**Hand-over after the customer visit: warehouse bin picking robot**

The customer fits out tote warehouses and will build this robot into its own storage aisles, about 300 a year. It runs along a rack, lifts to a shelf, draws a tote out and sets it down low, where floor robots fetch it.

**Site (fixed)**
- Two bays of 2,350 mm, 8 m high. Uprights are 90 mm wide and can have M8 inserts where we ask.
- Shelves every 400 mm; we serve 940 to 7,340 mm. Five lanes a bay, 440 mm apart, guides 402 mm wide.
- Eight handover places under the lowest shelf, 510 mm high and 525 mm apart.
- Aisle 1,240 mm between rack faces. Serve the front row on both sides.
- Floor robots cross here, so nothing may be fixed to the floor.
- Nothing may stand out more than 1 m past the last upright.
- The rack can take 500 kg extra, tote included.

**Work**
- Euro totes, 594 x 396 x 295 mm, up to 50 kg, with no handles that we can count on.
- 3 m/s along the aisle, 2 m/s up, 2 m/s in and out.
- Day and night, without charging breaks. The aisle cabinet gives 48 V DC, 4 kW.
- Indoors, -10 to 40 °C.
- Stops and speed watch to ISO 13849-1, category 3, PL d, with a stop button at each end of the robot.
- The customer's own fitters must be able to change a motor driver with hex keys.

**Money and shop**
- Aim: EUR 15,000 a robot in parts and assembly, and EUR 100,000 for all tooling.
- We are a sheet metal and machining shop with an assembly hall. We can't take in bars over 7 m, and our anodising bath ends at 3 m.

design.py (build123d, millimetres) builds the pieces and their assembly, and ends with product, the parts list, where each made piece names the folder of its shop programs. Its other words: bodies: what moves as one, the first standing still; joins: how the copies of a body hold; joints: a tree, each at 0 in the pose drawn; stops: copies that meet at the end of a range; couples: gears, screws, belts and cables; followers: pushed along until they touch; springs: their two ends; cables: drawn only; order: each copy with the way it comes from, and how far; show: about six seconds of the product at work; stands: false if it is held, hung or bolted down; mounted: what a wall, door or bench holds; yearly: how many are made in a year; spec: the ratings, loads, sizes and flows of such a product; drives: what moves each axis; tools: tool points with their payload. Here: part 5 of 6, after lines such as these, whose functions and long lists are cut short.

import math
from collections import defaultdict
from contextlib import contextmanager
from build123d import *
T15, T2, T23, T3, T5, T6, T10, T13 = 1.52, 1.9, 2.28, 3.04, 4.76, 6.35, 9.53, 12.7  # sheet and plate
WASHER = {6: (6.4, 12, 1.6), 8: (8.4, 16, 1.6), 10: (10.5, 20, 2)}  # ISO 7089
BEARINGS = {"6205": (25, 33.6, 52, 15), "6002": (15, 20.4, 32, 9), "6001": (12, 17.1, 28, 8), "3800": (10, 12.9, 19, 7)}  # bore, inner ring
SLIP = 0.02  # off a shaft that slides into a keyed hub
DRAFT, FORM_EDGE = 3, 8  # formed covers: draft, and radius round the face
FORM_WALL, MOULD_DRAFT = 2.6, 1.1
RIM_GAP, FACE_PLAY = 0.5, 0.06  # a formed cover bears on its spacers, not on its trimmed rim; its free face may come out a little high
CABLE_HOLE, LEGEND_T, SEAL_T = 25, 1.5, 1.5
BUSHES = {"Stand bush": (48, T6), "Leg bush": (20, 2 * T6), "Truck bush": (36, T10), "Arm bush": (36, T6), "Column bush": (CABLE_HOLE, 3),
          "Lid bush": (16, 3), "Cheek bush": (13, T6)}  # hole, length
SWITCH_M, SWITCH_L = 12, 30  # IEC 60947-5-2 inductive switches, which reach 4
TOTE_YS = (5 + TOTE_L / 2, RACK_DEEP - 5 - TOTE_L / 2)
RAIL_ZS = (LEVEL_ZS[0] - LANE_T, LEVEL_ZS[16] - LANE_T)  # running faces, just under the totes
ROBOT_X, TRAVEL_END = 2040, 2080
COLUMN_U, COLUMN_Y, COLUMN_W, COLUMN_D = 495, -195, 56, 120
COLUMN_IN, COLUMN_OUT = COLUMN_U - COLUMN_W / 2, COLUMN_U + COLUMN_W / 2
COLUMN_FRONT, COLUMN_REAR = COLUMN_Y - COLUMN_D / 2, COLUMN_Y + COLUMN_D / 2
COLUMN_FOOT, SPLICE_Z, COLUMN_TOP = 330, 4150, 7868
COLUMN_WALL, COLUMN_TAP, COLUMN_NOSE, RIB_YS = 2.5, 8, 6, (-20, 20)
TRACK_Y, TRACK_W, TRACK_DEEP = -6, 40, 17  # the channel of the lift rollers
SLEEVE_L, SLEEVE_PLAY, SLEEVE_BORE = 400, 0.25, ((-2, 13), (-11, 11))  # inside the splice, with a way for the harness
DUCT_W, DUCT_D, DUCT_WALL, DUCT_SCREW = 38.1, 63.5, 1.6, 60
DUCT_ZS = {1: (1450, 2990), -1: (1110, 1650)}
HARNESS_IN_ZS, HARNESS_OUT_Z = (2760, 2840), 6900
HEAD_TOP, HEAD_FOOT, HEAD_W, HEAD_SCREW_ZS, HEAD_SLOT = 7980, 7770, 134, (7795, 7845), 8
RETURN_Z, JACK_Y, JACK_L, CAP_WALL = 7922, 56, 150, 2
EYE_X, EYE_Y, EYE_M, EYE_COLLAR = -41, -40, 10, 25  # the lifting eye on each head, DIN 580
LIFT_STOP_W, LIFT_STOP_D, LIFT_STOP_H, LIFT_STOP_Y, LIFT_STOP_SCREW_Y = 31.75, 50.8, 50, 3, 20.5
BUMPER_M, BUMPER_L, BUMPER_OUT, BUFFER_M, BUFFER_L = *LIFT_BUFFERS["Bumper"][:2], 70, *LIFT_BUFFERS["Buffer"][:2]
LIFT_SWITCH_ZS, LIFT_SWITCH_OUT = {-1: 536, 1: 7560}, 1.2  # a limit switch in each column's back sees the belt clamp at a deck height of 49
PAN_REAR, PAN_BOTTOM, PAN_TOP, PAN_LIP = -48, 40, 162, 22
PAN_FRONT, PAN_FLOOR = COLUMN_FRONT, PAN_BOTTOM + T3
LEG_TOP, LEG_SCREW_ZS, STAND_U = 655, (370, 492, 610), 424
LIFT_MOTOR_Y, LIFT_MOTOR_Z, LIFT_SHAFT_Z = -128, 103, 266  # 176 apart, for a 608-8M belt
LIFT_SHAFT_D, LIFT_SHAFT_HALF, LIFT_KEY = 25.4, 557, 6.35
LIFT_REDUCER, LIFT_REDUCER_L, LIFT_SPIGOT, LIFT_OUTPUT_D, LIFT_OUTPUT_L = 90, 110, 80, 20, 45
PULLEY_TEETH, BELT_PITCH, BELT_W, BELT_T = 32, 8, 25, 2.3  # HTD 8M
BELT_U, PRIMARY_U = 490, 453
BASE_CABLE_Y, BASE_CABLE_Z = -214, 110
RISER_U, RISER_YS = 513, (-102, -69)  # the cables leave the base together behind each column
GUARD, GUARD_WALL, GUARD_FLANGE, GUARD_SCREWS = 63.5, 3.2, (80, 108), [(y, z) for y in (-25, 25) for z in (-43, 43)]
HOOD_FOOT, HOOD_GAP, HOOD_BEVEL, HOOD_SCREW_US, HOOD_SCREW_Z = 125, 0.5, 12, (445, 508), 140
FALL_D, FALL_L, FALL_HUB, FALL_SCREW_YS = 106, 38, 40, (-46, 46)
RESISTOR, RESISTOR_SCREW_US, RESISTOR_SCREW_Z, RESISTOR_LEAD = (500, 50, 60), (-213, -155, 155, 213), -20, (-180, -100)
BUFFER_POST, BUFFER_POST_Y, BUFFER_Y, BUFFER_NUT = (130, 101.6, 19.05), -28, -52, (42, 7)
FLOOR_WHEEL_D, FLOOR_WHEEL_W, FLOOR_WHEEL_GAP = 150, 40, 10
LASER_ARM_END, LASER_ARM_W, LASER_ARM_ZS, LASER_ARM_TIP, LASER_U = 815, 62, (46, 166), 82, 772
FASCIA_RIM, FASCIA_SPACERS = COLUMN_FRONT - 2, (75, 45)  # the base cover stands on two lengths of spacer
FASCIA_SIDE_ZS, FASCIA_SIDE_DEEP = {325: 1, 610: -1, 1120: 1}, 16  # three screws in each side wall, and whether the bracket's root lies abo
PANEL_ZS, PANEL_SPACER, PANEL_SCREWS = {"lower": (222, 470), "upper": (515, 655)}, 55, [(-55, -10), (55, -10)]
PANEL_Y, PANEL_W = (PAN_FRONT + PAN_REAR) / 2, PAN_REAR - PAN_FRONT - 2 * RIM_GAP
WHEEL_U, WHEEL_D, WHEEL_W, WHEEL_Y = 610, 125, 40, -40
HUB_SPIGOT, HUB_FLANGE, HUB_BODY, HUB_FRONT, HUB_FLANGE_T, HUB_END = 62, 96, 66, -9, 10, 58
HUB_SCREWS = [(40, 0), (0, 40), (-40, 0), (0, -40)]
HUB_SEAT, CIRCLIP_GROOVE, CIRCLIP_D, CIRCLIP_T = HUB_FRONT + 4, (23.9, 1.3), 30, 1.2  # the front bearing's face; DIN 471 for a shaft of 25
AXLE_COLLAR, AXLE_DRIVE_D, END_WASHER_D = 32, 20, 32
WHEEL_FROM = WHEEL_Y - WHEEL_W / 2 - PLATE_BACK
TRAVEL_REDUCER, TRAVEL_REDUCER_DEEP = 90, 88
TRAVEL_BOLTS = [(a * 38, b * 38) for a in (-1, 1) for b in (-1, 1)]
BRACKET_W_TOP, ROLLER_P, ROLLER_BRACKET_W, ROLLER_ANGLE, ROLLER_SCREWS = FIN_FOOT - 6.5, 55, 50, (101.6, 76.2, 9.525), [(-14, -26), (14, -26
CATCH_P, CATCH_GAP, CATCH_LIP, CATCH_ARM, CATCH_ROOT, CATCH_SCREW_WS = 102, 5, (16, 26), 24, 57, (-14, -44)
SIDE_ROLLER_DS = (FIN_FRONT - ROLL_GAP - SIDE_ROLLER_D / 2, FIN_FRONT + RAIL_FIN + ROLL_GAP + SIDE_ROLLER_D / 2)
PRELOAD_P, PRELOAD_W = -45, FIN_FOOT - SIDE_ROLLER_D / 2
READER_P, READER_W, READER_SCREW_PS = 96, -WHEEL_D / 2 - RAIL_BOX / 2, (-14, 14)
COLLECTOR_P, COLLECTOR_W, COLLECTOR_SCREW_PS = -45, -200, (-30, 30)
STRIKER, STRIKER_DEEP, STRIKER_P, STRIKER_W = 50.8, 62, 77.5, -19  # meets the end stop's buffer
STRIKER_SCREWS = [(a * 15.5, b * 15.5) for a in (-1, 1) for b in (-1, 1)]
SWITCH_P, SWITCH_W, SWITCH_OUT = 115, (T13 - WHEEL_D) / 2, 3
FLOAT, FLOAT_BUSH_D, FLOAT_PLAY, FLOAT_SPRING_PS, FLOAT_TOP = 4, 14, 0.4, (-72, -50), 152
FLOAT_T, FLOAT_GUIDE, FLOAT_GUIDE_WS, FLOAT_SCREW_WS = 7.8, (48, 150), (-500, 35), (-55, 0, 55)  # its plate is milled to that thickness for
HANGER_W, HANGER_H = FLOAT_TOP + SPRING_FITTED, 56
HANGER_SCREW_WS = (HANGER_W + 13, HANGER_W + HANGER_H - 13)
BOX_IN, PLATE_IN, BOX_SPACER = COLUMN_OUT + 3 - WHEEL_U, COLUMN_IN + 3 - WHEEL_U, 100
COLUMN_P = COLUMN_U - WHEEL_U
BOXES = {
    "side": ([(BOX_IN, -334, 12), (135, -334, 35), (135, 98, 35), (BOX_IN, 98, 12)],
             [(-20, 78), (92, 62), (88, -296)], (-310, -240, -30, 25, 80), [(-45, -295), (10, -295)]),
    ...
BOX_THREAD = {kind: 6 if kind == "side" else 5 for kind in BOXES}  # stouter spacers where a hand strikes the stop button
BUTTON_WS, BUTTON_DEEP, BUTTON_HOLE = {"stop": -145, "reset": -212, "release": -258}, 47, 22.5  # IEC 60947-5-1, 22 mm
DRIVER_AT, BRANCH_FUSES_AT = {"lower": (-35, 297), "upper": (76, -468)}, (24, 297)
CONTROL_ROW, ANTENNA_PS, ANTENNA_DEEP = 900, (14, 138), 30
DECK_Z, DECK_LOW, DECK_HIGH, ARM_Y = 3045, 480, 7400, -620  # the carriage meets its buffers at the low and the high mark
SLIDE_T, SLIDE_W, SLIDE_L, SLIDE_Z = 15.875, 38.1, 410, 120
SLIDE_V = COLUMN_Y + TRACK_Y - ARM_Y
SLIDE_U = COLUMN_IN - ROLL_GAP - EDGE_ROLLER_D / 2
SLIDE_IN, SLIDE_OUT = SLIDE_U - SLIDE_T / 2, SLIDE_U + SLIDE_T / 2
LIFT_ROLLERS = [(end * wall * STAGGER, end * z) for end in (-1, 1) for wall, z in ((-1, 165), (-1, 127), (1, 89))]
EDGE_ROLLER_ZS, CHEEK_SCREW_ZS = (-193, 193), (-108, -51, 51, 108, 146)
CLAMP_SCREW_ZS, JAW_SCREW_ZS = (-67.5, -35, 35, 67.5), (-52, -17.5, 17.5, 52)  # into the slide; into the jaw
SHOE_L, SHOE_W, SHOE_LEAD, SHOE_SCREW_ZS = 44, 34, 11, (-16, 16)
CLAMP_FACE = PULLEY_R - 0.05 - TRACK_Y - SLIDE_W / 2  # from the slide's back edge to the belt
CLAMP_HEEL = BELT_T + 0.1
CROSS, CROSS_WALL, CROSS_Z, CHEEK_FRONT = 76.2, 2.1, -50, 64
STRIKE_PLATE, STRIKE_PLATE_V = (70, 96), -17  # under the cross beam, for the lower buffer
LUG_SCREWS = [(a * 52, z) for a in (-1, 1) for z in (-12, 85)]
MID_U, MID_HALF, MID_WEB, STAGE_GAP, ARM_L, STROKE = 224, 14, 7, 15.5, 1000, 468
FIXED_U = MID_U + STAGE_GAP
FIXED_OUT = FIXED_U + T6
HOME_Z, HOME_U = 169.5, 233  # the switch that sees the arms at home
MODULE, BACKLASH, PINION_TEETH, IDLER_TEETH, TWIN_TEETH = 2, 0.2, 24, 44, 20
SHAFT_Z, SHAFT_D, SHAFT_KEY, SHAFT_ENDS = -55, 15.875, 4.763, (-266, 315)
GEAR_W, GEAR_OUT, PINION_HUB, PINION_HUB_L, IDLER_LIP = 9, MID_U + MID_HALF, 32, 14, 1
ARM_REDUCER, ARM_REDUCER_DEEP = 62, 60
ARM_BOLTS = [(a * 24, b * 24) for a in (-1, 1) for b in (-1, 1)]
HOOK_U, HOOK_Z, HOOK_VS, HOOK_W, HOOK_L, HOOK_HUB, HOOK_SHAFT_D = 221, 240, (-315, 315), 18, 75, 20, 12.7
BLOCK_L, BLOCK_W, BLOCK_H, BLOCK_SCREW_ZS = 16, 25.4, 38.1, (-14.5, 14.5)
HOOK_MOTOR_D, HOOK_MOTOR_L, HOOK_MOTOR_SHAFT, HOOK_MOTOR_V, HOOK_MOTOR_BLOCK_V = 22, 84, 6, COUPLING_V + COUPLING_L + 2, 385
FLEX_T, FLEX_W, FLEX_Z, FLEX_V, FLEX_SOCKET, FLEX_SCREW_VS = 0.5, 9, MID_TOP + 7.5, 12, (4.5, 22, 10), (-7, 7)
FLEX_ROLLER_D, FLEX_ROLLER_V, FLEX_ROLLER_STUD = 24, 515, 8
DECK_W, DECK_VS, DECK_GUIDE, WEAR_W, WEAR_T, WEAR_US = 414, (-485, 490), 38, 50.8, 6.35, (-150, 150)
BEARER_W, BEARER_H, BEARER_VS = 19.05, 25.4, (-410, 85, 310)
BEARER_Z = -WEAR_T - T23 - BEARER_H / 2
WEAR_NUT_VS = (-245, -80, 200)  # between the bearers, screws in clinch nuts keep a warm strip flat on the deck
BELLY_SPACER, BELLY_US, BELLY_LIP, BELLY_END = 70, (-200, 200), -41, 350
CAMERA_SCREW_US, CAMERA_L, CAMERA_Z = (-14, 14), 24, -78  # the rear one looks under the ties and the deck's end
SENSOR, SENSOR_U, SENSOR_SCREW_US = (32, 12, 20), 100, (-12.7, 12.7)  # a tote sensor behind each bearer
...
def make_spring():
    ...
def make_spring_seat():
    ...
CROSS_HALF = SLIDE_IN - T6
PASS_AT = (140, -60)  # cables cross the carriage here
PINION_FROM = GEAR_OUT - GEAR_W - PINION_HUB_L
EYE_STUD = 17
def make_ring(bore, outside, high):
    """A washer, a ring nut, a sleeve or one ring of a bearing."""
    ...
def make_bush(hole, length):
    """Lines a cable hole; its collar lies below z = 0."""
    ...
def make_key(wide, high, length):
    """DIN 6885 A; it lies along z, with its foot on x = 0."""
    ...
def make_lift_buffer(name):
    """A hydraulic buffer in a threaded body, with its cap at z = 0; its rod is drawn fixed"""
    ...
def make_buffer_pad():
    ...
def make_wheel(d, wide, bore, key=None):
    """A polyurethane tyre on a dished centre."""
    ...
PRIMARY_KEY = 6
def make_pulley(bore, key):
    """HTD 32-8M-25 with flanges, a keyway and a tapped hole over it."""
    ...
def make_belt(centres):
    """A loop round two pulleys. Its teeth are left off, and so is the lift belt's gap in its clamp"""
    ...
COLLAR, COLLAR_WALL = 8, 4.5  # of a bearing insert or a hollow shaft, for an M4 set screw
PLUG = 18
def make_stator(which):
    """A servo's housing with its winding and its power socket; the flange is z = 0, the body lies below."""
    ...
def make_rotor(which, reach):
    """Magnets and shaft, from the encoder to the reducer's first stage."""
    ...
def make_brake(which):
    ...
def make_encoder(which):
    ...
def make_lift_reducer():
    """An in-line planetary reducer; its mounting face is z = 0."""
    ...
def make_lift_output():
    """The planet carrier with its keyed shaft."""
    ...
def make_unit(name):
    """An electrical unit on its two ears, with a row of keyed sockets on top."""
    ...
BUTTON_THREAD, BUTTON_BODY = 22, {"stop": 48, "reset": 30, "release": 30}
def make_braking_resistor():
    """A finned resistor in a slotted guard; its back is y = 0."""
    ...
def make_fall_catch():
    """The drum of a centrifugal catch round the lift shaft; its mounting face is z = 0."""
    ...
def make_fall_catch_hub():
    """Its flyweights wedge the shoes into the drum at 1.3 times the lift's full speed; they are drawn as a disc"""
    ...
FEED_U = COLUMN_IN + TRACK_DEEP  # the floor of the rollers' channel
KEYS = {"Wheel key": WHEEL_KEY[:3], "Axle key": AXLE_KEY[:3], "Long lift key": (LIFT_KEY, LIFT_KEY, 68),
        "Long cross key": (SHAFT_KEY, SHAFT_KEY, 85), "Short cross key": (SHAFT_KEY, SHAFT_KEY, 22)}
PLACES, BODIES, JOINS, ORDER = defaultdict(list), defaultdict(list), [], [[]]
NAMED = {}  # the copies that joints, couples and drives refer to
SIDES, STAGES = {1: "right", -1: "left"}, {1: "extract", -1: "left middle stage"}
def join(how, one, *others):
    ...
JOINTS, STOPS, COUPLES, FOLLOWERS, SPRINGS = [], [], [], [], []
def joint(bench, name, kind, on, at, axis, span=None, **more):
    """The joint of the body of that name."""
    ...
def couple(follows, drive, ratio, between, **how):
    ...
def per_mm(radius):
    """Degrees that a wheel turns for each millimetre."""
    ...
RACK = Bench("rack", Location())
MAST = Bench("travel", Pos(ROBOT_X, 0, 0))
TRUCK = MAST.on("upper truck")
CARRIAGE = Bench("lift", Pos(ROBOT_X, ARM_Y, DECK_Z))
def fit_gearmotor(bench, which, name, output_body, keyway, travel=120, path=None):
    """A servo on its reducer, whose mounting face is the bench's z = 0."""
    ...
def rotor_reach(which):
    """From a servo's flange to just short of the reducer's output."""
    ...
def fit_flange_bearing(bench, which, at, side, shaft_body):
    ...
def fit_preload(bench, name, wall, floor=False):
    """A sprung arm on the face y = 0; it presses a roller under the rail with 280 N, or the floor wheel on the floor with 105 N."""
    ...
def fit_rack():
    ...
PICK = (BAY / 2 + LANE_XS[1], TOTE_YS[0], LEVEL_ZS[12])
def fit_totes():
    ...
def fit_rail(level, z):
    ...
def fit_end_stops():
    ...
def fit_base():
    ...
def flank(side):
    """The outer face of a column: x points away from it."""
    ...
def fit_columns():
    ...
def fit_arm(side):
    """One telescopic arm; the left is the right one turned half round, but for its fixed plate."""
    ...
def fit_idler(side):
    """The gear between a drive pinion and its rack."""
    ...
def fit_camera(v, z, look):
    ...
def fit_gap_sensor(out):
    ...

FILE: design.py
def fit_fork():
    racks, pinions = {1: fit_arm(1)}, {}
    turn = Rot(180 / PINION_TEETH, 0, 0)  # half a tooth, to mesh with the idlers
    shaft = CARRIAGE.on("cross shaft", Pos(0, 0, SHAFT_Z) * turn)
    fit_gearmotor(CARRIAGE.on(at=place((FIXED_OUT, 0, SHAFT_Z), PX, NZ)), "Extract", "extract rotor", "cross shaft",
                  (-math.cos(math.pi / PINION_TEETH), -math.sin(math.pi / PINION_TEETH), 0))
    CARRIAGE.screws("sunk", 5, 16, [(FIXED_U, v, SHAFT_Z + z) for v, z in ARM_BOLTS], NX)
    with shaft.group("cross shaft", NX, 100):
        shaft.put("Cross shaft")
        for side, key in zip(SIDES, ("Long cross key", "Short cross key")):
            shaft.put(key, (side * (PINION_FROM + KEYS[key][2] / 2), 0, (SHAFT_D - SHAFT_KEY) / 2), PX, PZ, way=PZ)
            pinions[side] = shaft.put("Drive pinion", (side * GEAR_OUT, 0, 0), (-side, 0, 0), PZ, way=(side, 0, 0), travel=100)
            shaft.screws("set", 4, 5, (side * (PINION_FROM + PINION_HUB_L / 2), 0, (SHAFT_D + SHAFT_KEY) / 2 + 5), PZ)
    for v in BEARER_VS:
        with CARRIAGE.group(f"bearer at {v}", NX):
            CARRIAGE.put("Bearer", (0, v, BEARER_Z))
            CARRIAGE.put("Tote sensor", (SENSOR_U, v + BEARER_W / 2, BEARER_Z), way=PY)
            CARRIAGE.screws("cap", 3, 20, [(SENSOR_U + u, v + BEARER_W / 2 + SENSOR[1], BEARER_Z) for u in SENSOR_SCREW_US], PY)
            if v == BEARER_VS[0]:
                fit_camera(v - BEARER_W / 2, BEARER_Z, -1)
        CARRIAGE.screws("cap", 6, 20, (FIXED_OUT, v, BEARER_Z), PX)
    with CARRIAGE.group("left arm", NX, 60):
        racks[-1] = fit_arm(-1)
    CARRIAGE.screws("cap", 6, 20, [(-FIXED_OUT, v, BEARER_Z) for v in BEARER_VS], NX)
    fit_flange_bearing(CARRIAGE, "Cross", (-FIXED_OUT, 0, SHAFT_Z), -1, "cross shaft")
    shaft.screws("set", 4, 6, (FIXED_OUT + ARM_REDUCER_DEEP + 1 + COLLAR / 2, 0, -SHAFT_D / 2 - 6), NZ)
    idlers = {side: fit_idler(side) for side in SIDES}
    joint(CARRIAGE, "cross shaft", "hinge", CARRIAGE.body, (0, 0, SHAFT_Z), PX)
    idler_turn = per_mm(MODULE * IDLER_TEETH / 2)
    couple("right idler", "extract", -idler_turn, [idlers[1], racks[1]])
    couple("cross shaft", "right idler", -IDLER_TEETH / PINION_TEETH, [pinions[1], idlers[1]])
    couple("left idler", "cross shaft", -PINION_TEETH / IDLER_TEETH, [idlers[-1], pinions[-1]])
    couple("left middle stage", "left idler", -1 / idler_turn, [racks[-1], idlers[-1]])


def fit_slide(side):
    slide, out, cheek = CARRIAGE.on(at=Pos(side * SLIDE_U, SLIDE_V, SLIDE_Z)), (side, 0, 0), -side * (SLIDE_T / 2 + T6)
    with slide.group(f"{SIDES[side]} slide", out):
        NAMED["slide", side] = slide.put("Slide bar")
        slide.put("Lift roller", [(side * SLIDE_T / 2, y, z) for y, z in LIFT_ROLLERS], out, travel=20)
        for s in SIDES:
            slide.put("Edge roller", [(0, s * SLIDE_W / 2, z) for z in EDGE_ROLLER_ZS], (0, s, 0), travel=15)
    slide.screws("cap", 8, 20, [(cheek, 0, z) for z in CHEEK_SCREW_ZS], (-side, 0, 0))
    if side > 0:
        slide.put("Lift shoe", (SLIDE_T / 2, 0, 0), way=PX)
        slide.screws("cap", 4, 30, [(cheek, 0, z) for z in SHOE_SCREW_ZS], NX)


def fit_clamp(side):
    """The belt's two ends are drawn out of the column's slot and clamped in plain view; then the clamp is pushed in and screwed to the slide."""
    clamp, back = CARRIAGE.on(at=place((side * SLIDE_U, SLIDE_V + SLIDE_W / 2, SLIDE_Z), (0, 0, side), (side, 0, 0))), CLAMP_FACE + CLAMP_HEEL
    with clamp.group(f"{SIDES[side]} clamp", path=[(-40, 0, 0), (0, 0, side * SLIDE_L)]):
        NAMED["clamp", side] = clamp.put("Clamp jaw")
        clamp.put("Clamp plate", (0, back, 0), way=PY)
        clamp.screws("cap", 6, 20, [(0, back + T6, z) for z in JAW_SCREW_ZS], PY)
    clamp.screws("cap", 6, 45, [(0, back + T6, z) for z in CLAMP_SCREW_ZS], PY)

def fit_carriage():
    beam = CARRIAGE.on(at=Pos(0, SLIDE_V, CROSS_Z))
    tube = beam.put("Cross beam")
    NAMED["strike plate"] = beam.put("Strike plate", (0, STRIKE_PLATE_V, -CROSS / 2), NZ)
    join("weld", tube, NAMED["strike plate"])
    for side in SIDES:
        lug = beam.put("Lug", (side * FIXED_OUT - T6 * (side < 0), 0, 0), PX, way=(side, 0, 0), travel=220)
        cheek = beam.put("Cheek", (side * CROSS_HALF - T6 * (side < 0), 0, 0), PX, way=(side, 0, 0))
        join("weld", tube, lug, cheek)
        if side > 0:
            CARRIAGE.bush("Cheek bush", (CROSS_HALF, SLIDE_V, SLIDE_Z), PX, cheek)
    fit_camera(SLIDE_V + CROSS / 2, CAMERA_Z, 1)
    with CARRIAGE.group("fork", PZ, 350):
        fit_fork()
    for side in SIDES:
        beam.screws("cap", 8, 20, [(side * FIXED_U, v, z) for v, z in LUG_SCREWS], (-side, 0, 0))
        beam.nuts(8, [(side * (FIXED_OUT + T6), v, z) for v, z in LUG_SCREWS], (side, 0, 0))
    with CARRIAGE.group("deck", path=[(0, 0, 3), (0, -ARM_L, 0)]):
        NAMED["deck"] = CARRIAGE.put("Deck", (0, 0, -WEAR_T - T23))
        CARRIAGE.clinch_nuts(5, [(u, v, -WEAR_T - T23) for u in WEAR_US for v in WEAR_NUT_VS], NZ, NAMED["deck"])
    CARRIAGE.put("Wear strip", [(u, 0, -WEAR_T) for u in WEAR_US], travel=300)
    CARRIAGE.screws("sunk", 5, 20, [(u, v, 0) for u in WEAR_US for v in BEARER_VS + WEAR_NUT_VS], PZ)
    for out in (-1, 1):
        fit_gap_sensor(out)
    wall = CARRIAGE.on(at=place((FIXED_OUT, 0, 0), PX))
    wall.unit("Extract driver", *ARM_DRIVER_AT)
    posts = [(IO_AT[0] + v, IO_AT[1] + z) for v, z in IO_HOLES]
    wall.spacers(3, IO_SPACER, [(v, z, 0) for v, z in posts], PZ)
    wall.put("IO board", (*IO_AT, IO_SPACER))
    wall.screws("cap", 3, 6, [(v, z, IO_SPACER + BOARD_T) for v, z in posts], PZ)
    for side, hand in SIDES.items():
        fit_slide(side)
        shell, depth = CARRIAGE.on(at=place((side * SHELL_U, SHELL_V, SHELL_Z), (side, 0, 0), (0, side, 0))), SHELL_DEEP
        shell.spacers(5, SHELL_SPACER, [(x, y, FIXED_OUT - SHELL_U) for x, y in SHELL_SCREWS], PZ)
        with shell.group(f"{hand} shell", path=[(0, 0, 20), (-side * SHELL_L, 0, 0)]):
            skin = shell.put(f"{hand.title()} shell")
            join("glue", shell.put("Light board", (0, 0, depth)), skin)  # on double-sided tape
            shell.put("Lens", (0, 0, depth))
            shell.screws("cap", 3, 10, [(v, 0, depth - FORM_WALL) for v in LENS_SCREW_VS], NZ)
        shell.screws("button", 5, 10, [(x, y, depth) for x, y in SHELL_SCREWS], PZ)
    CARRIAGE.spacers(5, BELLY_SPACER, [(u, v, BEARER_Z - BEARER_H / 2) for u in BELLY_US for v in BEARER_VS[::2]], NZ)
    CARRIAGE.put("Belly", way=NZ, travel=80)
    CARRIAGE.screws("button", 5, 10, [(u, v, SHELL_BOTTOM) for u in BELLY_US for v in BEARER_VS[::2]], NZ)


def fit_head(side):
    hand, out = SIDES[side], (side, 0, 0)
    stop = MAST.on(at=Pos(side * (COLUMN_IN - LIFT_STOP_W / 2), COLUMN_Y, LIFT_STOP_Z))
    with stop.group(f"{hand} lift stop", (-side, 0, 0), 60):
        stop.put("Lift stop")
        NAMED["lift stop", side] = stop.put("Bumper", (0, TRACK_Y, -BUMPER_OUT), travel=BUMPER_L)
        stop.nuts(BUMPER_M, (0, TRACK_Y, LIFT_STOP_H), PZ, travel=BUMPER_L / 2)
    stop.screws("cap", 6, 40, [(-side * LIFT_STOP_W / 2, LIFT_STOP_SCREW_Y, z) for z in LIFT_STOP_SCREW_ZS], (-side, 0, 0))
    name, head = f"{hand} return pulley", flank(side).on(at=Pos(0, 0, RETURN_Z))
    wide = BEARINGS["6002"][3]
    with head.group(f"{hand} head", PZ):
        join("weld", head.put("Head bracket"), head.put("Weld nut", (EYE_X, EYE_Y, HEAD_TOP - T6 - RETURN_Z), NZ, travel=10))
        with head.group(name, NX, 80):
            pulley = head.on(name).put("Return pulley", (BELT_U - COLUMN_OUT, 0, 0), NX)
            rings = [head.on(name).bearing("6002", (-RETURN_SEAT - k * wide, 0, 0), NX, head.body) for k in range(2)]
            join("press", pulley, *[outer for outer, _ in rings])
            join("snap", head.on(name).put("Pulley circlip", (-RETURN_SEAT - 2 * wide, 0, 0), NX, travel=20), pulley)
            join("press", head.put("Head axle", axis=NX, way=PX), *[inner for _, inner in rings])
        head.washer(10, (-HEAD_AXLE_L, 0, 0), NX)
        head.screws("cap", 10, 60, (-HEAD_AXLE_L - WASHER[10][2], 0, 0), NX)
        head.nuts(10, (T6, 0, 0), PX)
    head.screws("cap", 6, 14, [(T6, y, z - RETURN_Z) for y in RIB_YS for z in HEAD_SCREW_ZS], PX)
    NAMED["belt", side] = MAST.put("Lift belt", (side * BELT_U, COLUMN_Y, LIFT_SHAFT_Z), PX, PZ, in_place="threaded")
    fit_clamp(side)
    MAST.put(f"{hand.title()} belt guard", path=[(-side * 60, 0, 0), (0, 0, 210)])
    for y, way in ((PAN_FRONT - T15, NY), (PAN_REAR + T15, PY)):
        MAST.screws("button", 4, 8, [(side * u, y, HOOD_SCREW_Z) for u in HOOD_SCREW_US], way)
    head.put("Head cap", travel=130)
    head.put("Eye bolt", (EYE_X, EYE_Y, HEAD_TOP - RETURN_Z), x=PY, travel=EYE_STUD + 2)
    head.washer(6, (-COLUMN_W / 2, -side * JACK_Y, HEAD_TOP + CAP_WALL - RETURN_Z), PZ)
    head.screws("button", 6, 12, (-COLUMN_W / 2, -side * JACK_Y, HEAD_TOP + CAP_WALL + WASHER[6][2] - RETURN_Z), PZ)
    head.put("Jack screw", (-COLUMN_W / 2, side * JACK_Y, COLUMN_TOP + JACK_L - RETURN_Z), travel=JACK_L)  # pushes the head up from the column's end
    joint(MAST, name, "hinge", MAST.body, (side * BELT_U, COLUMN_Y, RETURN_Z), PX)
    couple(name, "lift shaft", None, [pulley, NAMED["pulleys"][side]], belt=NAMED["belt", side])


def fit_wheel(truck, name, driven):
    """Hub, bearings, axle and wheel; z is the depth toward the rack, and the keys lie on +x."""
    fixed = truck.on(at=place(axis=PY, x=NZ))
    turning = fixed.on(name)
    with fixed.group(name + " hub", PZ, 130):
        hub = fixed.put("Hub")
        rear = fixed.bearing("6205", (0, 0, HUB_END - BEARING_W), PZ, name)
        axle = turning.put("Drive axle" if driven else "Idler axle", x=NY, travel=200)
        turning.put("Axle spacer", (0, 0, HUB_SEAT + BEARING_W), way=NZ, travel=150)
        front = fixed.bearing("6205", (0, 0, HUB_SEAT), PZ, name, NZ, 120)
        if driven:
            join("snap", turning.put("Circlip", (0, 0, HUB_SEAT), NZ, travel=120), axle)
        join("press", hub, rear[0], front[0])
        join("press", axle, rear[1], front[1])
    fixed.screws("cap", 6, 16, [(x, y, HUB_FLANGE_T) for x, y in HUB_SCREWS], PZ)
    for (z, d, key), piece in zip(axle_keyways(driven), ("Wheel key", "Axle key")):
        turning.put(piece, (d / 2 - key[3], 0, z), way=PX, travel=20)
    if driven:
        fit_gearmotor(truck.on(at=place((0, -T10, 0), NY)), "Travel", name.replace("wheel", "rotor"), name, NY)
        truck.screws("cap", 6, 20, [(p, 0, w) for p, w in TRAVEL_BOLTS], PY)
        turning.screws("set", 4, 6, (-(AXLE_DRIVE_D - SLIP) / 2 - 6, 0, -T10 - TRAVEL_REDUCER_DEEP - 1 - COLLAR / 2), NX)
    wheel = turning.put("Wheel", (0, 0, WHEEL_KEY_AT))
    for z, way in [(WHEEL_FROM + WHEEL_W, 1)] + [(HUB_SEAT, -1)] * (not driven):
        turning.put("End washer", (0, 0, z), (0, 0, way))
        turning.screws("button", 8, 20, (0, 0, z + way * T5), (0, 0, way))
    joint(fixed, name, "hinge", truck.body, (0, 0, HUB_END / 2), PZ)
    return wheel


COVERS = {("side", 1): "Right side cover", ("side", -1): "Left side cover", ("driver", 1): "Driver cover", ("controller", -1): "Controller cover",
          ("drive top", 1): "Drive top cover", ("idler top", -1): "Idler top cover"}


def box_front(kind, side, z):
    """The front of a box's plate: x to the right, y up, z into the aisle."""
    return (TRUCK if kind == "drive top" else MAST).on(at=place((side * WHEEL_U, COLUMN_REAR, z), NY))


def float_guides(z):
    """The column's back at each guide of the floating truck; z points to the rack."""
    return [MAST.on(at=place((COLUMN_U, COLUMN_REAR, z + w), PY)) for w in FLOAT_GUIDE_WS]


def fit_float(z, plate):
    """Guides the upper driven truck on its column. The springs' 420 N, its weight and its preload roller load its wheel with 850 N; the guides rub with 190 N."""
    back, middle = MAST.on(at=Pos(WHEEL_U, COLUMN_REAR, z)), T10 / 2
    for guide in float_guides(z):
        bushes = guide.put("Float bush", [(0, y, 0) for y in FLOAT_SCREW_WS], travel=20)
        guide.put("Float liner", (0, 0, FLOAT_BUSH_L - T15), travel=20)
        guide.put("Float keeper", (0, 0, FLOAT_BUSH_L), travel=20)
        guide.screws("cap", 8, 25, [(0, y, FLOAT_BUSH_L + T6) for y in FLOAT_SCREW_WS], PZ)
    back.on(TRUCK.body).screws("cap", 6, 10, [(p, middle, FLOAT_TOP) for p in FLOAT_SPRING_PS], PZ)  # the heads centre the springs
    for p, spring in zip(FLOAT_SPRING_PS, back.put("Spring", [(p, middle, FLOAT_TOP) for p in FLOAT_SPRING_PS], travel=20)):
        SPRINGS.append({"copy": spring, "from": [MAST.body, back.point((p, middle, HANGER_W))], "to": [TRUCK.body, back.point((p, middle, FLOAT_TOP))]})
    with back.group("hanger", path=[(0, 0, 12), (0, 40, 0)]):
        back.put("Hanger", (0, T10, 0), NY)
        back.screws("cap", 6, 10, [(p, middle, HANGER_W) for p in FLOAT_SPRING_PS], NZ)
    back.screws("cap", 6, 16, [(COLUMN_P, T10, w) for w in HANGER_SCREW_WS], PY)
    joint(back, TRUCK.body, "slide", MAST.body, (COLUMN_P, middle, 0), PZ, [-FLOAT, FLOAT])
    STOPS.extend({"joint": TRUCK.body, "at": end, "between": [plate, bushes[0]]} for end in (-FLOAT, FLOAT))
    FOLLOWERS.append({"joint": TRUCK.body, "between": [NAMED["upper", 1], NAMED["upper", "rail"]], "toward": -1})


def fit_box(kind, side, z):
    """A plate on a column's back, with what it carries."""
    t, level = T5 if kind in ("driver", "controller") else T10, "lower" if z < RAIL_ZS[1] else "upper"
    front = box_front(kind, side, z)
    truck = MAST.on(front.body, Pos(side * WHEEL_U, COLUMN_REAR + t, z))
    for guide in float_guides(z) * (kind == "drive top"):
        guide.put("Float liner")
    with truck.group(f"{SIDES[side]} {kind} box", PY, 250):
        plate = truck.put(f"{kind.capitalize()} plate", (0, -t * (side < 0), 0), (0, -side, 0), (side, 0, 0))
        for p, w in BOXES[kind][3]:
            front.bush("Truck bush", (side * p, w, 0), NZ, plate)
        if t == T10:
            name = f"{level} {SIDES[side]} wheel"
            if side > 0:
                fit_preload(truck.on(at=Pos(PRELOAD_P, 0, PRELOAD_W)), f"{level} preload arm", T10)
                truck.put("Strip reader", (READER_P, 0, READER_W), PY)
                truck.screws("cap", 4, 16, [(READER_P + p, -t, READER_W) for p in READER_SCREW_PS], NY)
            elif level == "lower":
                truck.put("Collector", (-COLLECTOR_P, 0, COLLECTOR_W), way=PY)
                truck.screws("cap", 6, 14, [(p - COLLECTOR_P, 6, COLLECTOR_W) for p in COLLECTOR_SCREW_PS], PY)
            truck.put("Roller bracket", (side * ROLLER_P, 0, BRACKET_W_TOP), NZ, NX, way=PY)
            truck.screws("cap", 6, 20, [(side * ROLLER_P + p, ROLLER_ANGLE[2], BRACKET_W_TOP + w) for p, w in ROLLER_SCREWS], PY)
            truck.put("Side roller", [(side * ROLLER_P, d, BRACKET_W_TOP) for d in SIDE_ROLLER_DS], travel=20)
            truck.put("Catch plate", (side * CATCH_P, 0, BRACKET_W_TOP), PX, way=PY)
            truck.screws("cap", 6, 20, [(side * CATCH_P, -t, BRACKET_W_TOP + w) for w in CATCH_SCREW_WS], NY)
            NAMED["striker", level, side] = truck.put("Striker", (side * STRIKER_P, 0, STRIKER_W), PY)
            truck.screws("cap", 8, 25, [(side * STRIKER_P + p, -t, STRIKER_W + w) for p, w in STRIKER_SCREWS], NY)
            if kind == "side":
                truck.switch((side * SWITCH_P, SWITCH_OUT, SWITCH_W), NY, SWITCH_OUT + t)
            NAMED[level, side] = fit_wheel(truck, name, side > 0)
            if side > 0:
                couple(name, "travel", per_mm(WHEEL_D / 2), [NAMED[level, side], NAMED[level, "rail"]], friction=True)
        if kind in ("driver", "drive top"):
            front.unit("Travel driver", *DRIVER_AT[level], True)
        if kind == "driver":
            front.unit("Branch fuses", *BRANCH_FUSES_AT, True)
        for unit, p, w in CONTROL_UNITS * (kind == "controller"):
            front.unit(unit, -p, w)
        front.spacers(BOX_THREAD[kind], BOX_SPACER, [(side * p, w, 0) for p, w in BOXES[kind][1]], PZ)
    if kind == "drive top":
        fit_float(z, plate)
    elif t == T10:
        truck.washer(8, [(side * COLUMN_P, 0, w) for w in BOXES[kind][2]], PY)
        truck.screws("cap", 8, 20, [(side * COLUMN_P, WASHER[8][2], w) for w in BOXES[kind][2]], PY)
    else:
        truck.screws("cap", 6, 12, [(side * COLUMN_P, 0, w) for w in BOXES[kind][2]], PY)


def fit_covers(side):
    hand, face = SIDES[side], flank(side)
    duct = MAST.put(f"{hand.title()} duct", (side * (COLUMN_OUT + DUCT_W / 2), COLUMN_Y, DUCT_ZS[side][0]), way=(side, 0, 0))
    MAST.screws("cap", 6, 10, [(side * (COLUMN_OUT + DUCT_WALL), COLUMN_Y + RIB_YS[0], z) for z in duct_screw_zs(side)], (side, 0, 0), DUCT_W)
    if side > 0:
        join("glue", MAST.put("Duct plug", (COLUMN_OUT + DUCT_W / 2, COLUMN_Y, DUCT_ZS[side][1])), duct)
    for kind, z in boxes_on(side):
        front = box_front(kind, side, z)
        with front.group(COVERS[kind, side].lower(), PZ, 130):
            front.put(COVERS[kind, side])
            for button, (at, normal, _) in zip(BUTTON_WS, wall_holes(kind, side) * (kind == "side")):
                wall, legend = front.on(at=place(at, normal, PY)), LEGEND_T * (button == "stop")
                wall.put("Button seal")
                if legend:
                    wall.put("Stop legend", (0, 0, SEAL_T))
                wall.put(f"{button.title()} button", (0, 0, SEAL_T + legend))
                wall.put("Button nut", (0, 0, -FORM_WALL), NZ, travel=BUTTON_BODY[button])
        front.screws("button", BOX_THREAD[kind], 10, [(side * p, w, BOX_SPACER + FORM_WALL + FACE_PLAY) for p, w in BOXES[kind][1]], PZ)
        if kind == "controller":
            for p in ANTENNA_PS:
                socket = (-p, CONTROL_UNITS[2][2] - UNITS["Wireless client"][1] / 2, ANTENNA_DEEP)
                join("crimp", front.put("Antenna plug", socket, NY, travel=40), front.put("Antenna", socket, NY, together=True))  # as it is sold
    for which, zs in PANEL_ZS.items():
        panel = face.on(at=place((T6, side * (PANEL_Y - COLUMN_Y), sum(zs) / 2), PX))
        panel.spacers(5, PANEL_SPACER, [(y, z, 0) for y, z in PANEL_SCREWS], PZ)
        panel.put(f"{which.title()} panel", travel=70)
        panel.screws("button", 5, 10, [(y, z, PANEL_SPACER + FORM_WALL + FACE_PLAY) for y, z in PANEL_SCREWS], PZ)


def fit_fascia():
    for (u, z), level in FASCIA_SCREWS:
        MAST.spacers(5, FASCIA_SPACERS[level], [(s * u, COLUMN_FRONT, z) for s in SIDES], NY)
    at, normal = cover_bracket_tab()
    for side in SIDES:
        for z, way in FASCIA_SIDE_ZS.items():
            root = MAST.on(at=place((side * COVER_BRACKET_U, COLUMN_FRONT, z), NY, (side, 0, 0)))
            with root.group(f"{SIDES[side]} cover bracket at {z}", PZ, 40):
                root.clinch_nuts(5, [tuple(at - normal * T3)], tuple(-normal), root.put(f"{SIDES[side * way].title()} cover bracket"))
    MAST.screws("button", 5, 10, [(s * u, COLUMN_FRONT - T3, z) for s in SIDES for u, z in COVER_BRACKET_TAPS], NY)
    cover = MAST.on(at=place((0, FASCIA_RIM, 0), NY))
    cover.put("Base cover", travel=100)
    MAST.screws("button", 5, 10, [(s * u, FASCIA_RIM - FASCIA_DEEP[level], z) for (u, z), level in FASCIA_SCREWS for s in SIDES], NY)
    for at, normal in fascia_side_screws():
        cover.screws("button", 5, 12, at, normal)


BODIES["rack"] = []
fit_rack()
for level, rail_z in zip(("lower", "upper"), RAIL_ZS):
    fit_rail(level, rail_z)
with MAST.group("robot", PX, 1900):  # it is rolled on from the rails' ends
    fit_base()
    fit_columns()
    with MAST.group("carriage", PZ, COLUMN_TOP - DECK_Z + 200):
        fit_carriage()
    for s in SIDES:
        fit_head(s)
        for box, box_z in boxes_on(s):
            fit_box(box, s, box_z)
        fit_covers(s)
    fit_fascia()
fit_end_stops()
fit_totes()

joint(MAST, "travel", "slide", RACK.body, (0, WHEEL_Y, RAIL_ZS[0]), PX, [-TRAVEL_END - ROBOT_X, TRAVEL_END - ROBOT_X])
joint(CARRIAGE, "lift", "slide", MAST.body, (0, SLIDE_V, SLIDE_Z), PZ, [DECK_LOW - DECK_Z, DECK_HIGH - DECK_Z])
joint(RACK, "tote", "slide", RACK.body, PICK, NY, [0, TOTE_YS[0] - ARM_Y], loose=True)
couple("lift shaft", "lift", 360 / (PULLEY_TEETH * BELT_PITCH), [NAMED["pulleys"][1], NAMED["clamp", 1]], belt=NAMED["belt", 1])
STOPS += [{"joint": "lift", "at": DECK_LOW - DECK_Z, "between": [NAMED["strike plate"], NAMED["lift buffer"]]},
          {"joint": "lift", "at": DECK_HIGH - DECK_Z, "between": [NAMED["slide", 1], NAMED["lift stop", 1]]}]


def outward(joints, body="rack"):
    """The joints from the rack out, each after the one that carries it."""
    return [found for j in joints if j["on"] == body for found in (j, *outward(joints, j["moves"]))]


def copies(name, part):
    return [at * part for at in PLACES[name]]


# ================================================================ cables
# Cores that run together are drawn as one round cable of their joint section, and the ties that hold them are left off
CABLES, BEND = [], 3.3  # a bend's radius, in diameters
RED, BLACK_LEAD, MOTOR, FEEDBACK, SIGNAL = "red rubber", "black rubber", "orange rubber", "green rubber", "grey rubber"


def run(bench, d, *corners):
    """The points of a cable that follows corners on one body, and rounds each of them."""
    corners = [Vector(c) for c in corners]
    ways = [(b - a).normalized() for a, b in zip(corners, corners[1:])]
    points = [(corners[0], ways[0])]
    for corner, before, after in zip(corners[1:], ways, ways[1:]):
        reach = BEND * d * math.tan(math.radians(before.get_angle(after)) / 2)
        points += [(corner - before * reach, before), (corner + after * reach, after)]
    points.append((corners[-1], ways[-1]))
    apart = [point for point, following in zip(points[1:], points[2:]) if min((point[0] - other[0]).length for other in (points[0], following)) > 1]
    return [[bench.body, bench.point(p), bench.way(way)] for p, way in (points[0], *apart, points[-1])]


def cable(bench, d, finish, *corners, floating=0):
    """So many of its last points ride on the floating truck."""
    points = run(bench, d, *corners)
    for point in points[len(points) - floating:]:
        point[0] = TRUCK.body
    CABLES.append({"d": d, "finish": finish, "through": points})


def lead(socket, z):
    """From a socket on the tray up to a layer of the wiring."""
    return [socket, Vector(socket.X, socket.Y, z)]


def hop(d, finish, a, b, z):
    cable(MAST, d, finish, *lead(a, z), *lead(b, z)[::-1])


def riser(side, lane, through, top):
    """From the base's wiring out through a stand, then up behind a column in a lane (u, y), with a jog through the belt guard's notch."""
    (u, y), at_y, at_z = lane, BASE_CABLE_Y + through[0], BASE_CABLE_Z + through[1]
    return [(side * (STAND_U - 14), at_y, at_z), (side * u, at_y, at_z), (side * u, y, at_z),
            *[(side * x, y, z) for x, z in ((u, 190), (RISER_U, 280), (RISER_U, 540), (u, 630), (u, top))]]


def in_box(side, level):
    """Points by a truck's (p, w) and their depth in front of its plate."""
    return lambda p, w, deep: (side * (WHEEL_U + p), COLUMN_REAR - deep, RAIL_ZS[level] + WHEEL_D / 2 + w)

def wire_base():
    driver, converter, bus, rear, front, fuse, terminals, hold_up = [Vector(u, y, PAN_FLOOR + T5 + UNITS[name][2]) for name, u, y, *_ in TRAY_UNITS]
    left, right = in_box(-1, 0), in_box(1, 0)
    low, middle, high = 128, 141, 153  # the layers of the wiring
    pins = [terminals + (0, y) for y in range(-35, 36, 10)]

    def across(y, z):
        """Over the floor wheel's arm, and on beside the lift motor."""
        return [(-110, y, z), (90, y, z)]

    inlet = BASE_CABLE_Z + 12
    for finish, lane, way in ((RED, (498, -85), lead(fuse + (-6, -1), inlet) + riser(-1, (498, -85), (8, 12), 735)[1:]),
                              (BLACK_LEAD, (510, -76), lead(bus + (-12, -8), inlet) + [(-335, -226, inlet)] + riser(-1, (510, -76), (-8, 12), 735))):
        shoe = left(COLLECTOR_P, COLLECTOR_W - 10, COLUMN_REAR - lane[1])
        cable(MAST, 8, finish, *way, (*shoe[:2], 735), shoe)
    hop(8, RED, fuse + (14, -6), front + (14, 4), middle - 6)
    hop(8, RED, front + (-14, -6), rear + (-14, 4), middle - 6)
    hop(8, RED, rear + (14, 0), bus + (-12, 8), middle)
    hop(8, RED, bus + (0, 8), driver + (-72, 0), middle)
    hop(8, BLACK_LEAD, bus + (0, -8), driver + (-60, 0), high)
    hop(5, RED, fuse + (4, 6), converter + (-30, 6), high)
    hop(5, BLACK_LEAD, bus + (14, 8), converter + (-38, -6), low)
    hop(5, SIGNAL, converter + (0, 8), hold_up + (45, 0), low - 10)
    hop(5, SIGNAL, hold_up + (-50, -10), pins[2], low - 10)
    back = COLUMN_Y + GUARD / 2 + RESISTOR[1] / 2
    cable(MAST, 7, BLACK_LEAD, (*RESISTOR_LEAD, driver.Z), (*RESISTOR_LEAD, 180), *[(RESISTOR_LEAD[0], back, z) for z in (218, LIFT_SHAFT_Z - RESISTOR[2] / 2)])
    cable(MAST, 4, SIGNAL, *lead(pins[4] + (-8, 0), low - 2), (-345, -180, low - 2), (-345, -232, 100), (-400, BASE_CABLE_Y - 10, BASE_CABLE_Z - 12),
          (-450, BASE_CABLE_Y - 10, BASE_CABLE_Z - 12), (-450, COLUMN_Y + 10, 96), (-450, COLUMN_Y + 10, 150), (-450, COLUMN_Y, 190), (-450, COLUMN_Y, LIFT_SHAFT_Z - FALL_D / 2))
    hop(5, SIGNAL, pins[7], driver + (-30, 6), low)
    hop(4, SIGNAL, pins[6], rear + (2, -6), low - 6)
    hop(4, SIGNAL, pins[5], front + (0, 6), low - 6)

    size, stator, brake, encoder, _ = SERVOS["Lift"]
    tail, face = STAND_U - LIFT_REDUCER_L - stator, LIFT_MOTOR_Y - size / 2
    past, code = tail - brake - encoder, tail - brake - encoder + 13  # the cables cross between the floor wheel and the motor's end
    cable(MAST, 10, MOTOR, *lead(driver + (55, 0), high - 4), (past - 14, -100, high - 4), (past - 14, face - 18, high - 12), (tail - 25, face - 12, LIFT_MOTOR_Z),
          (tail + 6, face - 10, LIFT_MOTOR_Z))
    cable(MAST, 4, BLACK_LEAD, *lead(driver + (68, 6), low), (-40, -80, low), (past - 20, -67, low), (tail - brake / 2, -58, low), (tail - brake / 2, face + size, low))
    cable(MAST, 6, FEEDBACK, *lead(driver + (80, -6), low + 4), (past - 8, -106, low - 4), (past - 8, face + 1, low - 10), (code - 8, face - 6, LIFT_MOTOR_Z + 4))

    for side, way in ((-1, lead(pins[3], low - 14) + [(-350, BASE_CABLE_Y + 14, low - 14), (-400, BASE_CABLE_Y, BASE_CABLE_Z)]),
                      (1, lead(pins[3] + (8, 0), high + 3) + across(-226, high + 3) + [(130, -222, 130), (340, -222, 130), (385, BASE_CABLE_Y, BASE_CABLE_Z)])):
        cable(MAST, 4, SIGNAL, *way, *[(side * (LASER_U - 12), BASE_CABLE_Y, z) for z in (BASE_CABLE_Z, LASER_ARM_ZS[1])])

    hole_z, foot = left(0, -295, 0)[2], DRIVER_AT["lower"][1] - UNITS["Travel driver"][0] / 2
    fuses_p, fuses_foot = BRANCH_FUSES_AT[0] - 6, BRANCH_FUSES_AT[1] - UNITS["Branch fuses"][0] / 2
    cable(MAST, 10, BLACK_LEAD, *lead(bus + (12, -4), middle + 5), *across(-214, middle + 5), (300, -207, middle + 5), *riser(1, (488, -77), (7, 11), hole_z),
          right(-54, -295, -58), right(-54, -295, 36), right(-54, 44, 36), right(-45, 72, 35), right(-45, 175, 39), right(fuses_p, 225, 39),
          right(fuses_p, fuses_foot, 39))
    cable(MAST, 6, SIGNAL, *lead(pins[1], middle), *across(-240, middle), (300, -234, middle), *riser(1, (504, -87), (-8, 11), hole_z + 9),
          right(-44, -286, -48), right(-44, -286, 24), right(-54, -250, 24), right(-54, 44, 24), right(-48, 68, 24), right(-48, foot, 24))
    cable(MAST, 4, SIGNAL, *lead(pins[0], middle + 7), *across(-246, middle + 7), (140, -246, 125), (350, -246, 125), *riser(1, (514, -94), (-4, -11), hole_z - 9),
          right(10, -304, -41), right(10, -304, BUTTON_DEEP), right(70, -275, BUTTON_DEEP), *button_end(right))
    safety = CONTROL_UNITS[1]
    cable(MAST, 9, SIGNAL, *lead(pins[4], middle + 6), (-356, -196, middle + 6), *riser(-1, (487, -95), (8, -6), hole_z), left(-54, -295, -40),
          left(-54, -295, 64), left(-54, 0, 64), left(DUCT_P + 5, 50, 64), left(DUCT_P + 5, safety[2], 60),
          left(safety[1] - UNITS[safety[0]][0] / 2, safety[2], 60))


def button_end(box):
    back = BOXES["side"][0][1][0] + SEAL_T + LEGEND_T - BUTTON_BODY["stop"] - BUTTON_DEEP * math.tan(math.radians(DRAFT))
    return [box(70, BUTTON_WS["stop"], BUTTON_DEEP - 2.5), box(back, BUTTON_WS["stop"], BUTTON_DEEP - 2.5)]


def wire_boxes():
    left, right, top = in_box(-1, 0), in_box(1, 0), in_box(1, 1)
    (_, motion_p, motion_w), (_, safety_p, safety_w), (_, radio_p, radio_w) = CONTROL_UNITS
    motion_low, safety_half, radio_top = motion_w - UNITS["Motion controller"][1] / 2, UNITS["Safety controller"][1] / 2, radio_w + UNITS["Wireless client"][1] / 2
    cable(MAST, 7, SIGNAL, left(safety_p, safety_w + safety_half, 30), left(safety_p, motion_low, 30))
    cable(MAST, 6, FEEDBACK, left(motion_p + 50, motion_low, 25), left(motion_p + 50, radio_top, 25))
    cable(MAST, 4, SIGNAL, left(safety_p - UNITS["Safety controller"][0] / 2, safety_w - 12, 52), left(DUCT_P + 1, safety_w - 12, 52), left(DUCT_P + 1, 50, 53),
          left(70, 30, BUTTON_DEEP), *button_end(left))
    for box in (left, right):
        ws = list(BUTTON_WS.values())
        for upper, lower in zip(ws, ws[1:]):
            cable(MAST, 4, SIGNAL, box(110, upper - 10, BUTTON_DEEP - 1), box(110, lower + 10, BUTTON_DEEP - 1))
        cable(MAST, 4, SIGNAL, box(SWITCH_P, SWITCH_W, SWITCH_L - SWITCH_OUT - T10), box(SWITCH_P, SWITCH_W, BUTTON_DEEP - 1), box(110, ws[0] + 10, BUTTON_DEEP - 1))
    behind, low = COLUMN_TAP + LIFT_SWITCH_OUT - SWITCH_L, LIFT_SWITCH_ZS[-1] - left(0, 0, 0)[2]
    cable(MAST, 4, SIGNAL, left(COLUMN_P, low, behind), left(COLUMN_P, low, behind - 14), left(COLUMN_P, low + 30, behind - 14), left(COLUMN_P, low + 70, behind - 4),
          left(COLUMN_P, -304, behind - 4), left(10, -304, behind - 4), left(10, -304, BUTTON_DEEP), left(70, -275, BUTTON_DEEP), *button_end(left))

    size, stator, brake, encoder, _ = SERVOS["Travel"]
    tail, axis, plug = -TRAVEL_REDUCER / 2 - NECK - stator, TRAVEL_REDUCER_DEEP / 2, size / 2 + PLUG
    code = tail - brake - encoder + 13
    foot = DRIVER_AT["lower"][1] - UNITS["Travel driver"][0] / 2
    cable(MAST, 8, MOTOR, right(plug - 4, tail + 30, axis + 6), right(plug - 4, 56, 57), right(-45, 56, 57), right(-45, foot, 57))
    cable(MAST, 5, FEEDBACK, right(plug - 6, code, axis), right(80, code, axis), right(80, -175, 70), right(66, -100, 68), right(66, 65, 68), right(-45, 65, 68), right(-45, foot, 68))
    cable(MAST, 4, SIGNAL, right(READER_P, READER_W, -T10), right(READER_P, READER_W, 26), right(60, 70, 26), right(-39, 70, 26), right(-39, foot, 26))
    p, w = DRIVER_AT["upper"]
    flank_p = p - UNITS["Travel driver"][1] / 2
    cable(TRUCK, 8, MOTOR, top(flank_p, w + 45, 45), top(0, w + 45, 45), top(0, -335, 45), top(98, -238, axis), top(98, tail + 18, axis), top(plug, tail + 18, axis))
    cable(TRUCK, 5, FEEDBACK, top(flank_p, w + 50, 37), top(10, w + 50, 36), top(10, -335, 34), top(72, -275, 32), top(72, code, axis - 4), top(plug - 6, code, axis - 4))
    cable(TRUCK, 4, SIGNAL, top(flank_p, w + 41, 35), top(-8, w + 41, 24), top(-8, -330, 20), top(READER_P, -220, 20), top(READER_P, READER_W, 20), top(READER_P, READER_W, -T10))
    high, (bush_p, bush_w) = LIFT_SWITCH_ZS[1] - top(0, 0, 0)[2], BOXES["drive top"][3][0]
    cable(MAST, 4, SIGNAL, top(COLUMN_P, high, behind), top(COLUMN_P, high, behind - 16), top(bush_p, bush_w, behind - 16), top(bush_p, bush_w, 30), top(-62, 50, 56),
          top(-62, w + 45, 56), top(flank_p, w + 45, 56), floating=9)

    duct, inside, (feed_z, enter) = COLUMN_OUT + 25, COLUMN_U + sum(SLEEVE_BORE[0]) / 2, HARNESS_IN_ZS
    (fuses_p, fuses_w), (fuses_l, fuses_wide, *_) = BRANCH_FUSES_AT, UNITS["Branch fuses"]

    def up_the_duct(y):
        """From the branch fuses over the lower driver into the duct."""
        head, deep = fuses_w + fuses_l / 2, COLUMN_REAR - y
        return [right(fuses_p - 6, head, deep), right(fuses_p - 6, head + 38, deep), right(duct - WHEEL_U, head + 84, deep)]

    # Each branch has its own fuse: one to the lower driver, one on inside the column to the upper driver, and one to the conductor strip.
    cable(MAST, 8, BLACK_LEAD, right(fuses_p - fuses_wide / 2, fuses_w, 60), right(DRIVER_AT["lower"][0] + UNITS["Travel driver"][1] / 2, fuses_w, 60))
    cable(MAST, 10, BLACK_LEAD, *up_the_duct(COLUMN_Y + 6), (duct, COLUMN_Y + 6, enter - 80), (duct, COLUMN_Y, enter - 26), (inside, COLUMN_Y, enter + 22),
          (inside, COLUMN_Y, HARNESS_OUT_Z - 21), (COLUMN_OUT + 27, COLUMN_Y, HARNESS_OUT_Z + 27), top(0, w - 45, 43), top(flank_p, w - 45, 43), floating=3)
    cable(MAST, 8, BLACK_LEAD, *up_the_duct(COLUMN_Y - 5.5), (duct, COLUMN_Y - 5.5, feed_z), (FEED_U, COLUMN_Y - 5.5, feed_z))


def flat_cable(side):
    """From the fixed plate's socket round the middle stage's roller to the inner arm's socket."""
    fixed, r, ends = CARRIAGE.on(at=Rot(0, 0, 90 - 90 * side)), (FLEX_ROLLER_D + FLEX_T) / 2, FLEX_V + FLEX_SOCKET[1] / 2
    stage, arm = fixed.on(STAGES[side]), fixed.on(f"{SIDES[side]} arm")
    way = [(fixed, r, ends, PY), (stage, r, FLEX_ROLLER_V, PY), (stage, 0, FLEX_ROLLER_V + r, NX), (stage, -r, FLEX_ROLLER_V, NY), (arm, -r, ends, NY)]
    CABLES.append({"d": FLEX_T, "finish": SIGNAL, "through": [[on.body, on.point((MID_U + u, v, FLEX_Z)), on.way(heading)] for on, u, v, heading in way]})


def wire_carriage():
    def plug(name, u):
        """From a plug of the I/O board straight out to u."""
        v, z = (a + b for a, b in zip(IO_AT, IO_PLUGS[name]))
        return [(FIXED_OUT + IO_SPACER + BOARD_T + IO_PLUG_H, v, z), (u, v, z)]

    def crossing(dv, dz, *us):
        return [(u, PASS_AT[0] + dv, PASS_AT[1] + dz) for u in us]

    (v, z), sockets, face = ARM_DRIVER_AT, FIXED_OUT + UNITS["Extract driver"][2], FIXED_OUT + SHELL_SPACER + FORM_WALL
    size, stator, brake, encoder, _ = SERVOS["Extract"]
    tail, axis, beside = -ARM_REDUCER / 2 - NECK - stator, FIXED_OUT + ARM_REDUCER_DEEP / 2, SHAFT_Z + size / 2
    for d, finish, at_v, at_z, half in ((7, MOTOR, tail + 18, beside + 9, 12), (5, FEEDBACK, tail - brake - encoder + 13, beside + 6, 8)):
        cable(CARRIAGE, d, finish, (axis + half, at_v, at_z), (315, at_v, at_z), (315, at_v, z), (sockets, at_v, z))
    behind_beam, under_beam = (SLIDE_V + CROSS / 2 + 14, CROSS_Z + 25), CROSS_Z - CROSS / 2 - 4
    cable(CARRIAGE, 8, BLACK_LEAD, (SLIDE_OUT, SLIDE_V, SLIDE_Z), (412, SLIDE_V, SLIDE_Z), (412, *behind_beam), (275, *behind_beam), (275, behind_beam[0], 105),
          (275, 20, 105), (337, -40, 105), (337, v + 42, z), (sockets, v + 42, z))
    cable(CARRIAGE, 5, SIGNAL, *plug("bus", 300), (300, v + 36, z + 10), (sockets, v + 36, z + 10))
    for side, hand in SIDES.items():
        over = crossing(0, 10, 336, -280) + [(-280, -FLEX_V, 60), (-262, -FLEX_V, FLEX_Z)] if side < 0 else [(280, FLEX_V, FLEX_Z)]
        cable(CARRIAGE, 3, SIGNAL, *plug(f"{hand} hooks", over[0][0]), *over, (side * FIXED_U, side * FLEX_V, FLEX_Z))
        flat_cable(side)
        wire, over = (SHELL_V + side * LENS_WIRE_V, SHELL_Z), crossing(0, 0, 324, -340) * (side < 0)
        cable(CARRIAGE, 3, SIGNAL, *plug(f"{hand} light", 324 if side < 0 else 345), *over, (side * 360, *wire), (side * face, *wire))
        arm, u, over_blocks = CARRIAGE.on(f"{hand} arm", Rot(0, 0, 90 - 90 * side)), MID_U - STAGE_GAP + 3, HOOK_Z + BLOCK_H / 2 + 3
        end = HOOK_MOTOR_V + HOOK_MOTOR_L - 8
        cable(arm, 3, BLACK_LEAD, (u, FLEX_V, FLEX_Z + FLEX_SOCKET[2] / 2), (u, FLEX_V, over_blocks), (u, end - 32, over_blocks), (HOOK_U, end, over_blocks),
              (HOOK_U, end, HOOK_Z + HOOK_MOTOR_D / 2))
    cable(CARRIAGE, 3, SIGNAL, *plug("home", 290), (290, 0, HOME_Z), (HOME_U + SWITCH_L, 0, HOME_Z))
    front, rear = BEARER_VS[0] - BEARER_W / 2 - CAMERA_L / 2, SLIDE_V + CROSS / 2 + CAMERA_L / 2
    cable(CARRIAGE, 4, FEEDBACK, *plug("front camera", 282), *crossing(-7, -8, 282, 60), (60, 60, -80), (60, front, -80), (60, front, BEARER_Z), (21, front, BEARER_Z))
    cable(CARRIAGE, 4, FEEDBACK, *plug("rear camera", 290), *crossing(7, -8, 290, 60), (60, 320, -68), (60, 360, under_beam), (60, rear, under_beam),
          (40, rear, CAMERA_Z), (21, rear, CAMERA_Z))
    for name, v, u, dv, dz in zip(("front", "middle", "rear"), BEARER_VS, (282, 296, 310), (-6, -13, 10), (5, 0, 3)):
        at_v, end = v + (BEARER_W + SENSOR[1]) / 2, SENSOR_U + SENSOR[0] / 2
        turn = end + (30 if name == "front" else 15)
        under = [(turn, 60, -75), (turn, at_v, -75)] if name == "front" else [(turn, at_v, PASS_AT[1] + dz)]
        cable(CARRIAGE, 3, SIGNAL, *plug(f"{name} tote", u), *crossing(dv, dz, u, turn), *under, (turn, at_v, BEARER_Z), (end, at_v, BEARER_Z))
    lean = math.radians(GAP_LEAN)
    for name, out, u, dv, dz in (("front", -1, 303, 0, -13), ("rear", 1, 317, 7, 10)):
        at_u, at_v = GAP_U + out * SENSOR[1] / 2, DECK_VS[out > 0] + out * (GAP_V - SENSOR[2] / 2 * math.sin(lean))
        foot = -WEAR_T - T23 - GAP_DROP - SENSOR[2] / 2 * math.cos(lean)
        cable(CARRIAGE, 3, SIGNAL, *plug(f"{name} gap", u), *crossing(dv, dz, u, at_u), (at_u, PASS_AT[0] + out * 80, under_beam), (at_u, at_v, under_beam), (at_u, at_v, foot))


wire_base()
wire_boxes()
wire_carriage()


if __name__ == "__main__":
    assembly = Compound(children=[
        *copies("Upright", make_upright()),  # Upright
        *copies("Bracing", make_bracing()),  # Bracing
        *copies("Buffer station", make_buffer_station()),  # Buffer station
        *copies("Shelf", make_shelf()),  # Shelf
        *copies("Rail", make_rail()),  # Rail
        *copies("Rail bracket", make_rail_bracket()),  # Rail bracket
        *copies("Rail gusset", make_rail_bracket(gusset=True)),  # Rail gusset
        *copies("Position strip", make_position_strip()),  # Position strip
        *copies("Conductor line", make_conductor_line()),  # Conductor line
        *copies("Base pan", make_base_pan()),  # Base pan
        *copies("Stand", make_stand()),  # Stand
        *copies("Stand bush", make_bush(*BUSHES["Stand bush"])),  # Stand bush
        *copies("Leg", make_leg()),  # Leg
        *copies("Leg bush", make_bush(*BUSHES["Leg bush"])),  # Leg bush
        *copies("Lift reducer", make_lift_reducer()),  # Lift reducer
        *copies("Lift output", make_lift_output()),  # Lift output
        *copies("Lift stator", make_stator("Lift")),  # Lift stator
        *copies("Lift brake", make_brake("Lift")),  # Lift brake
        *copies("Lift encoder", make_encoder("Lift")),  # Lift encoder
        *copies("Lift rotor", make_rotor("Lift", rotor_reach("Lift"))),  # Lift rotor
        *copies("Motor pulley", make_pulley(LIFT_OUTPUT_D, PRIMARY_KEY)),  # Motor pulley
        *copies("Pivot bush", make_pivot_bush()),  # Pivot bush
        *copies("Floor arm", make_preload_arm(floor=True)),  # Floor arm
        *copies("Spring", make_spring()),  # Spring
        *copies("Spring seat", make_spring_seat()),  # Spring seat
        *copies("Floor wheel sleeve", make_ring(8.2, 17, FLOOR_WHEEL_GAP + FLOOR_WHEEL_W + 1)),  # Floor wheel sleeve
        *copies("Floor wheel", make_wheel(FLOOR_WHEEL_D, FLOOR_WHEEL_W, 17.1)),  # Floor wheel
        *copies("Tray", make_tray()),  # Tray
        *copies("Lift driver", make_unit("Lift driver")),  # Lift driver
        *copies("Converter", make_unit("Converter")),  # Converter
        *copies("Bus block", make_unit("Bus block")),  # Bus block
        *copies("Contactor", make_unit("Contactor")),  # Contactor
        *copies("Fuse holder", make_unit("Fuse holder")),  # Fuse holder
        *copies("Terminal block", make_unit("Terminal block")),  # Terminal block
        *copies("Hold-up module", make_unit("Hold-up module")),  # Hold-up module
        *copies("Lid", make_lid()),  # Lid
        *copies("Lid bush", make_bush(*BUSHES["Lid bush"])),  # Lid bush
        *copies("Guard tube", make_guard_tube()),  # Guard tube
        *copies("Guard flange", make_guard_flange()),  # Guard flange
        *copies("Buffer post", make_buffer_post()),  # Buffer post
        *copies("Buffer plate", make_buffer_plate()),  # Buffer plate
        *copies("Buffer pad", make_buffer_pad()),  # Buffer pad
        *copies("Buffer", make_lift_buffer("Buffer")),  # Buffer
        *copies("Buffer nut", make_ring(BUFFER_M, *BUFFER_NUT)),  # Buffer nut
        *copies("Braking resistor", make_braking_resistor()),  # Braking resistor
        *copies("Fall catch", make_fall_catch()),  # Fall catch
        *copies("Fall catch hub", make_fall_catch_hub()),  # Fall catch hub
        *copies("Shaft pulley", make_pulley(LIFT_SHAFT_D + SLIP, LIFT_KEY)),  # Shaft pulley
        *copies("Primary belt", make_belt(math.hypot(COLUMN_Y - LIFT_MOTOR_Y, LIFT_SHAFT_Z - LIFT_MOTOR_Z))),  # Primary belt
        *copies("Lift shaft", make_lift_shaft()),  # Lift shaft
        *copies("Long lift key", make_key(*KEYS["Long lift key"])),  # Long lift key
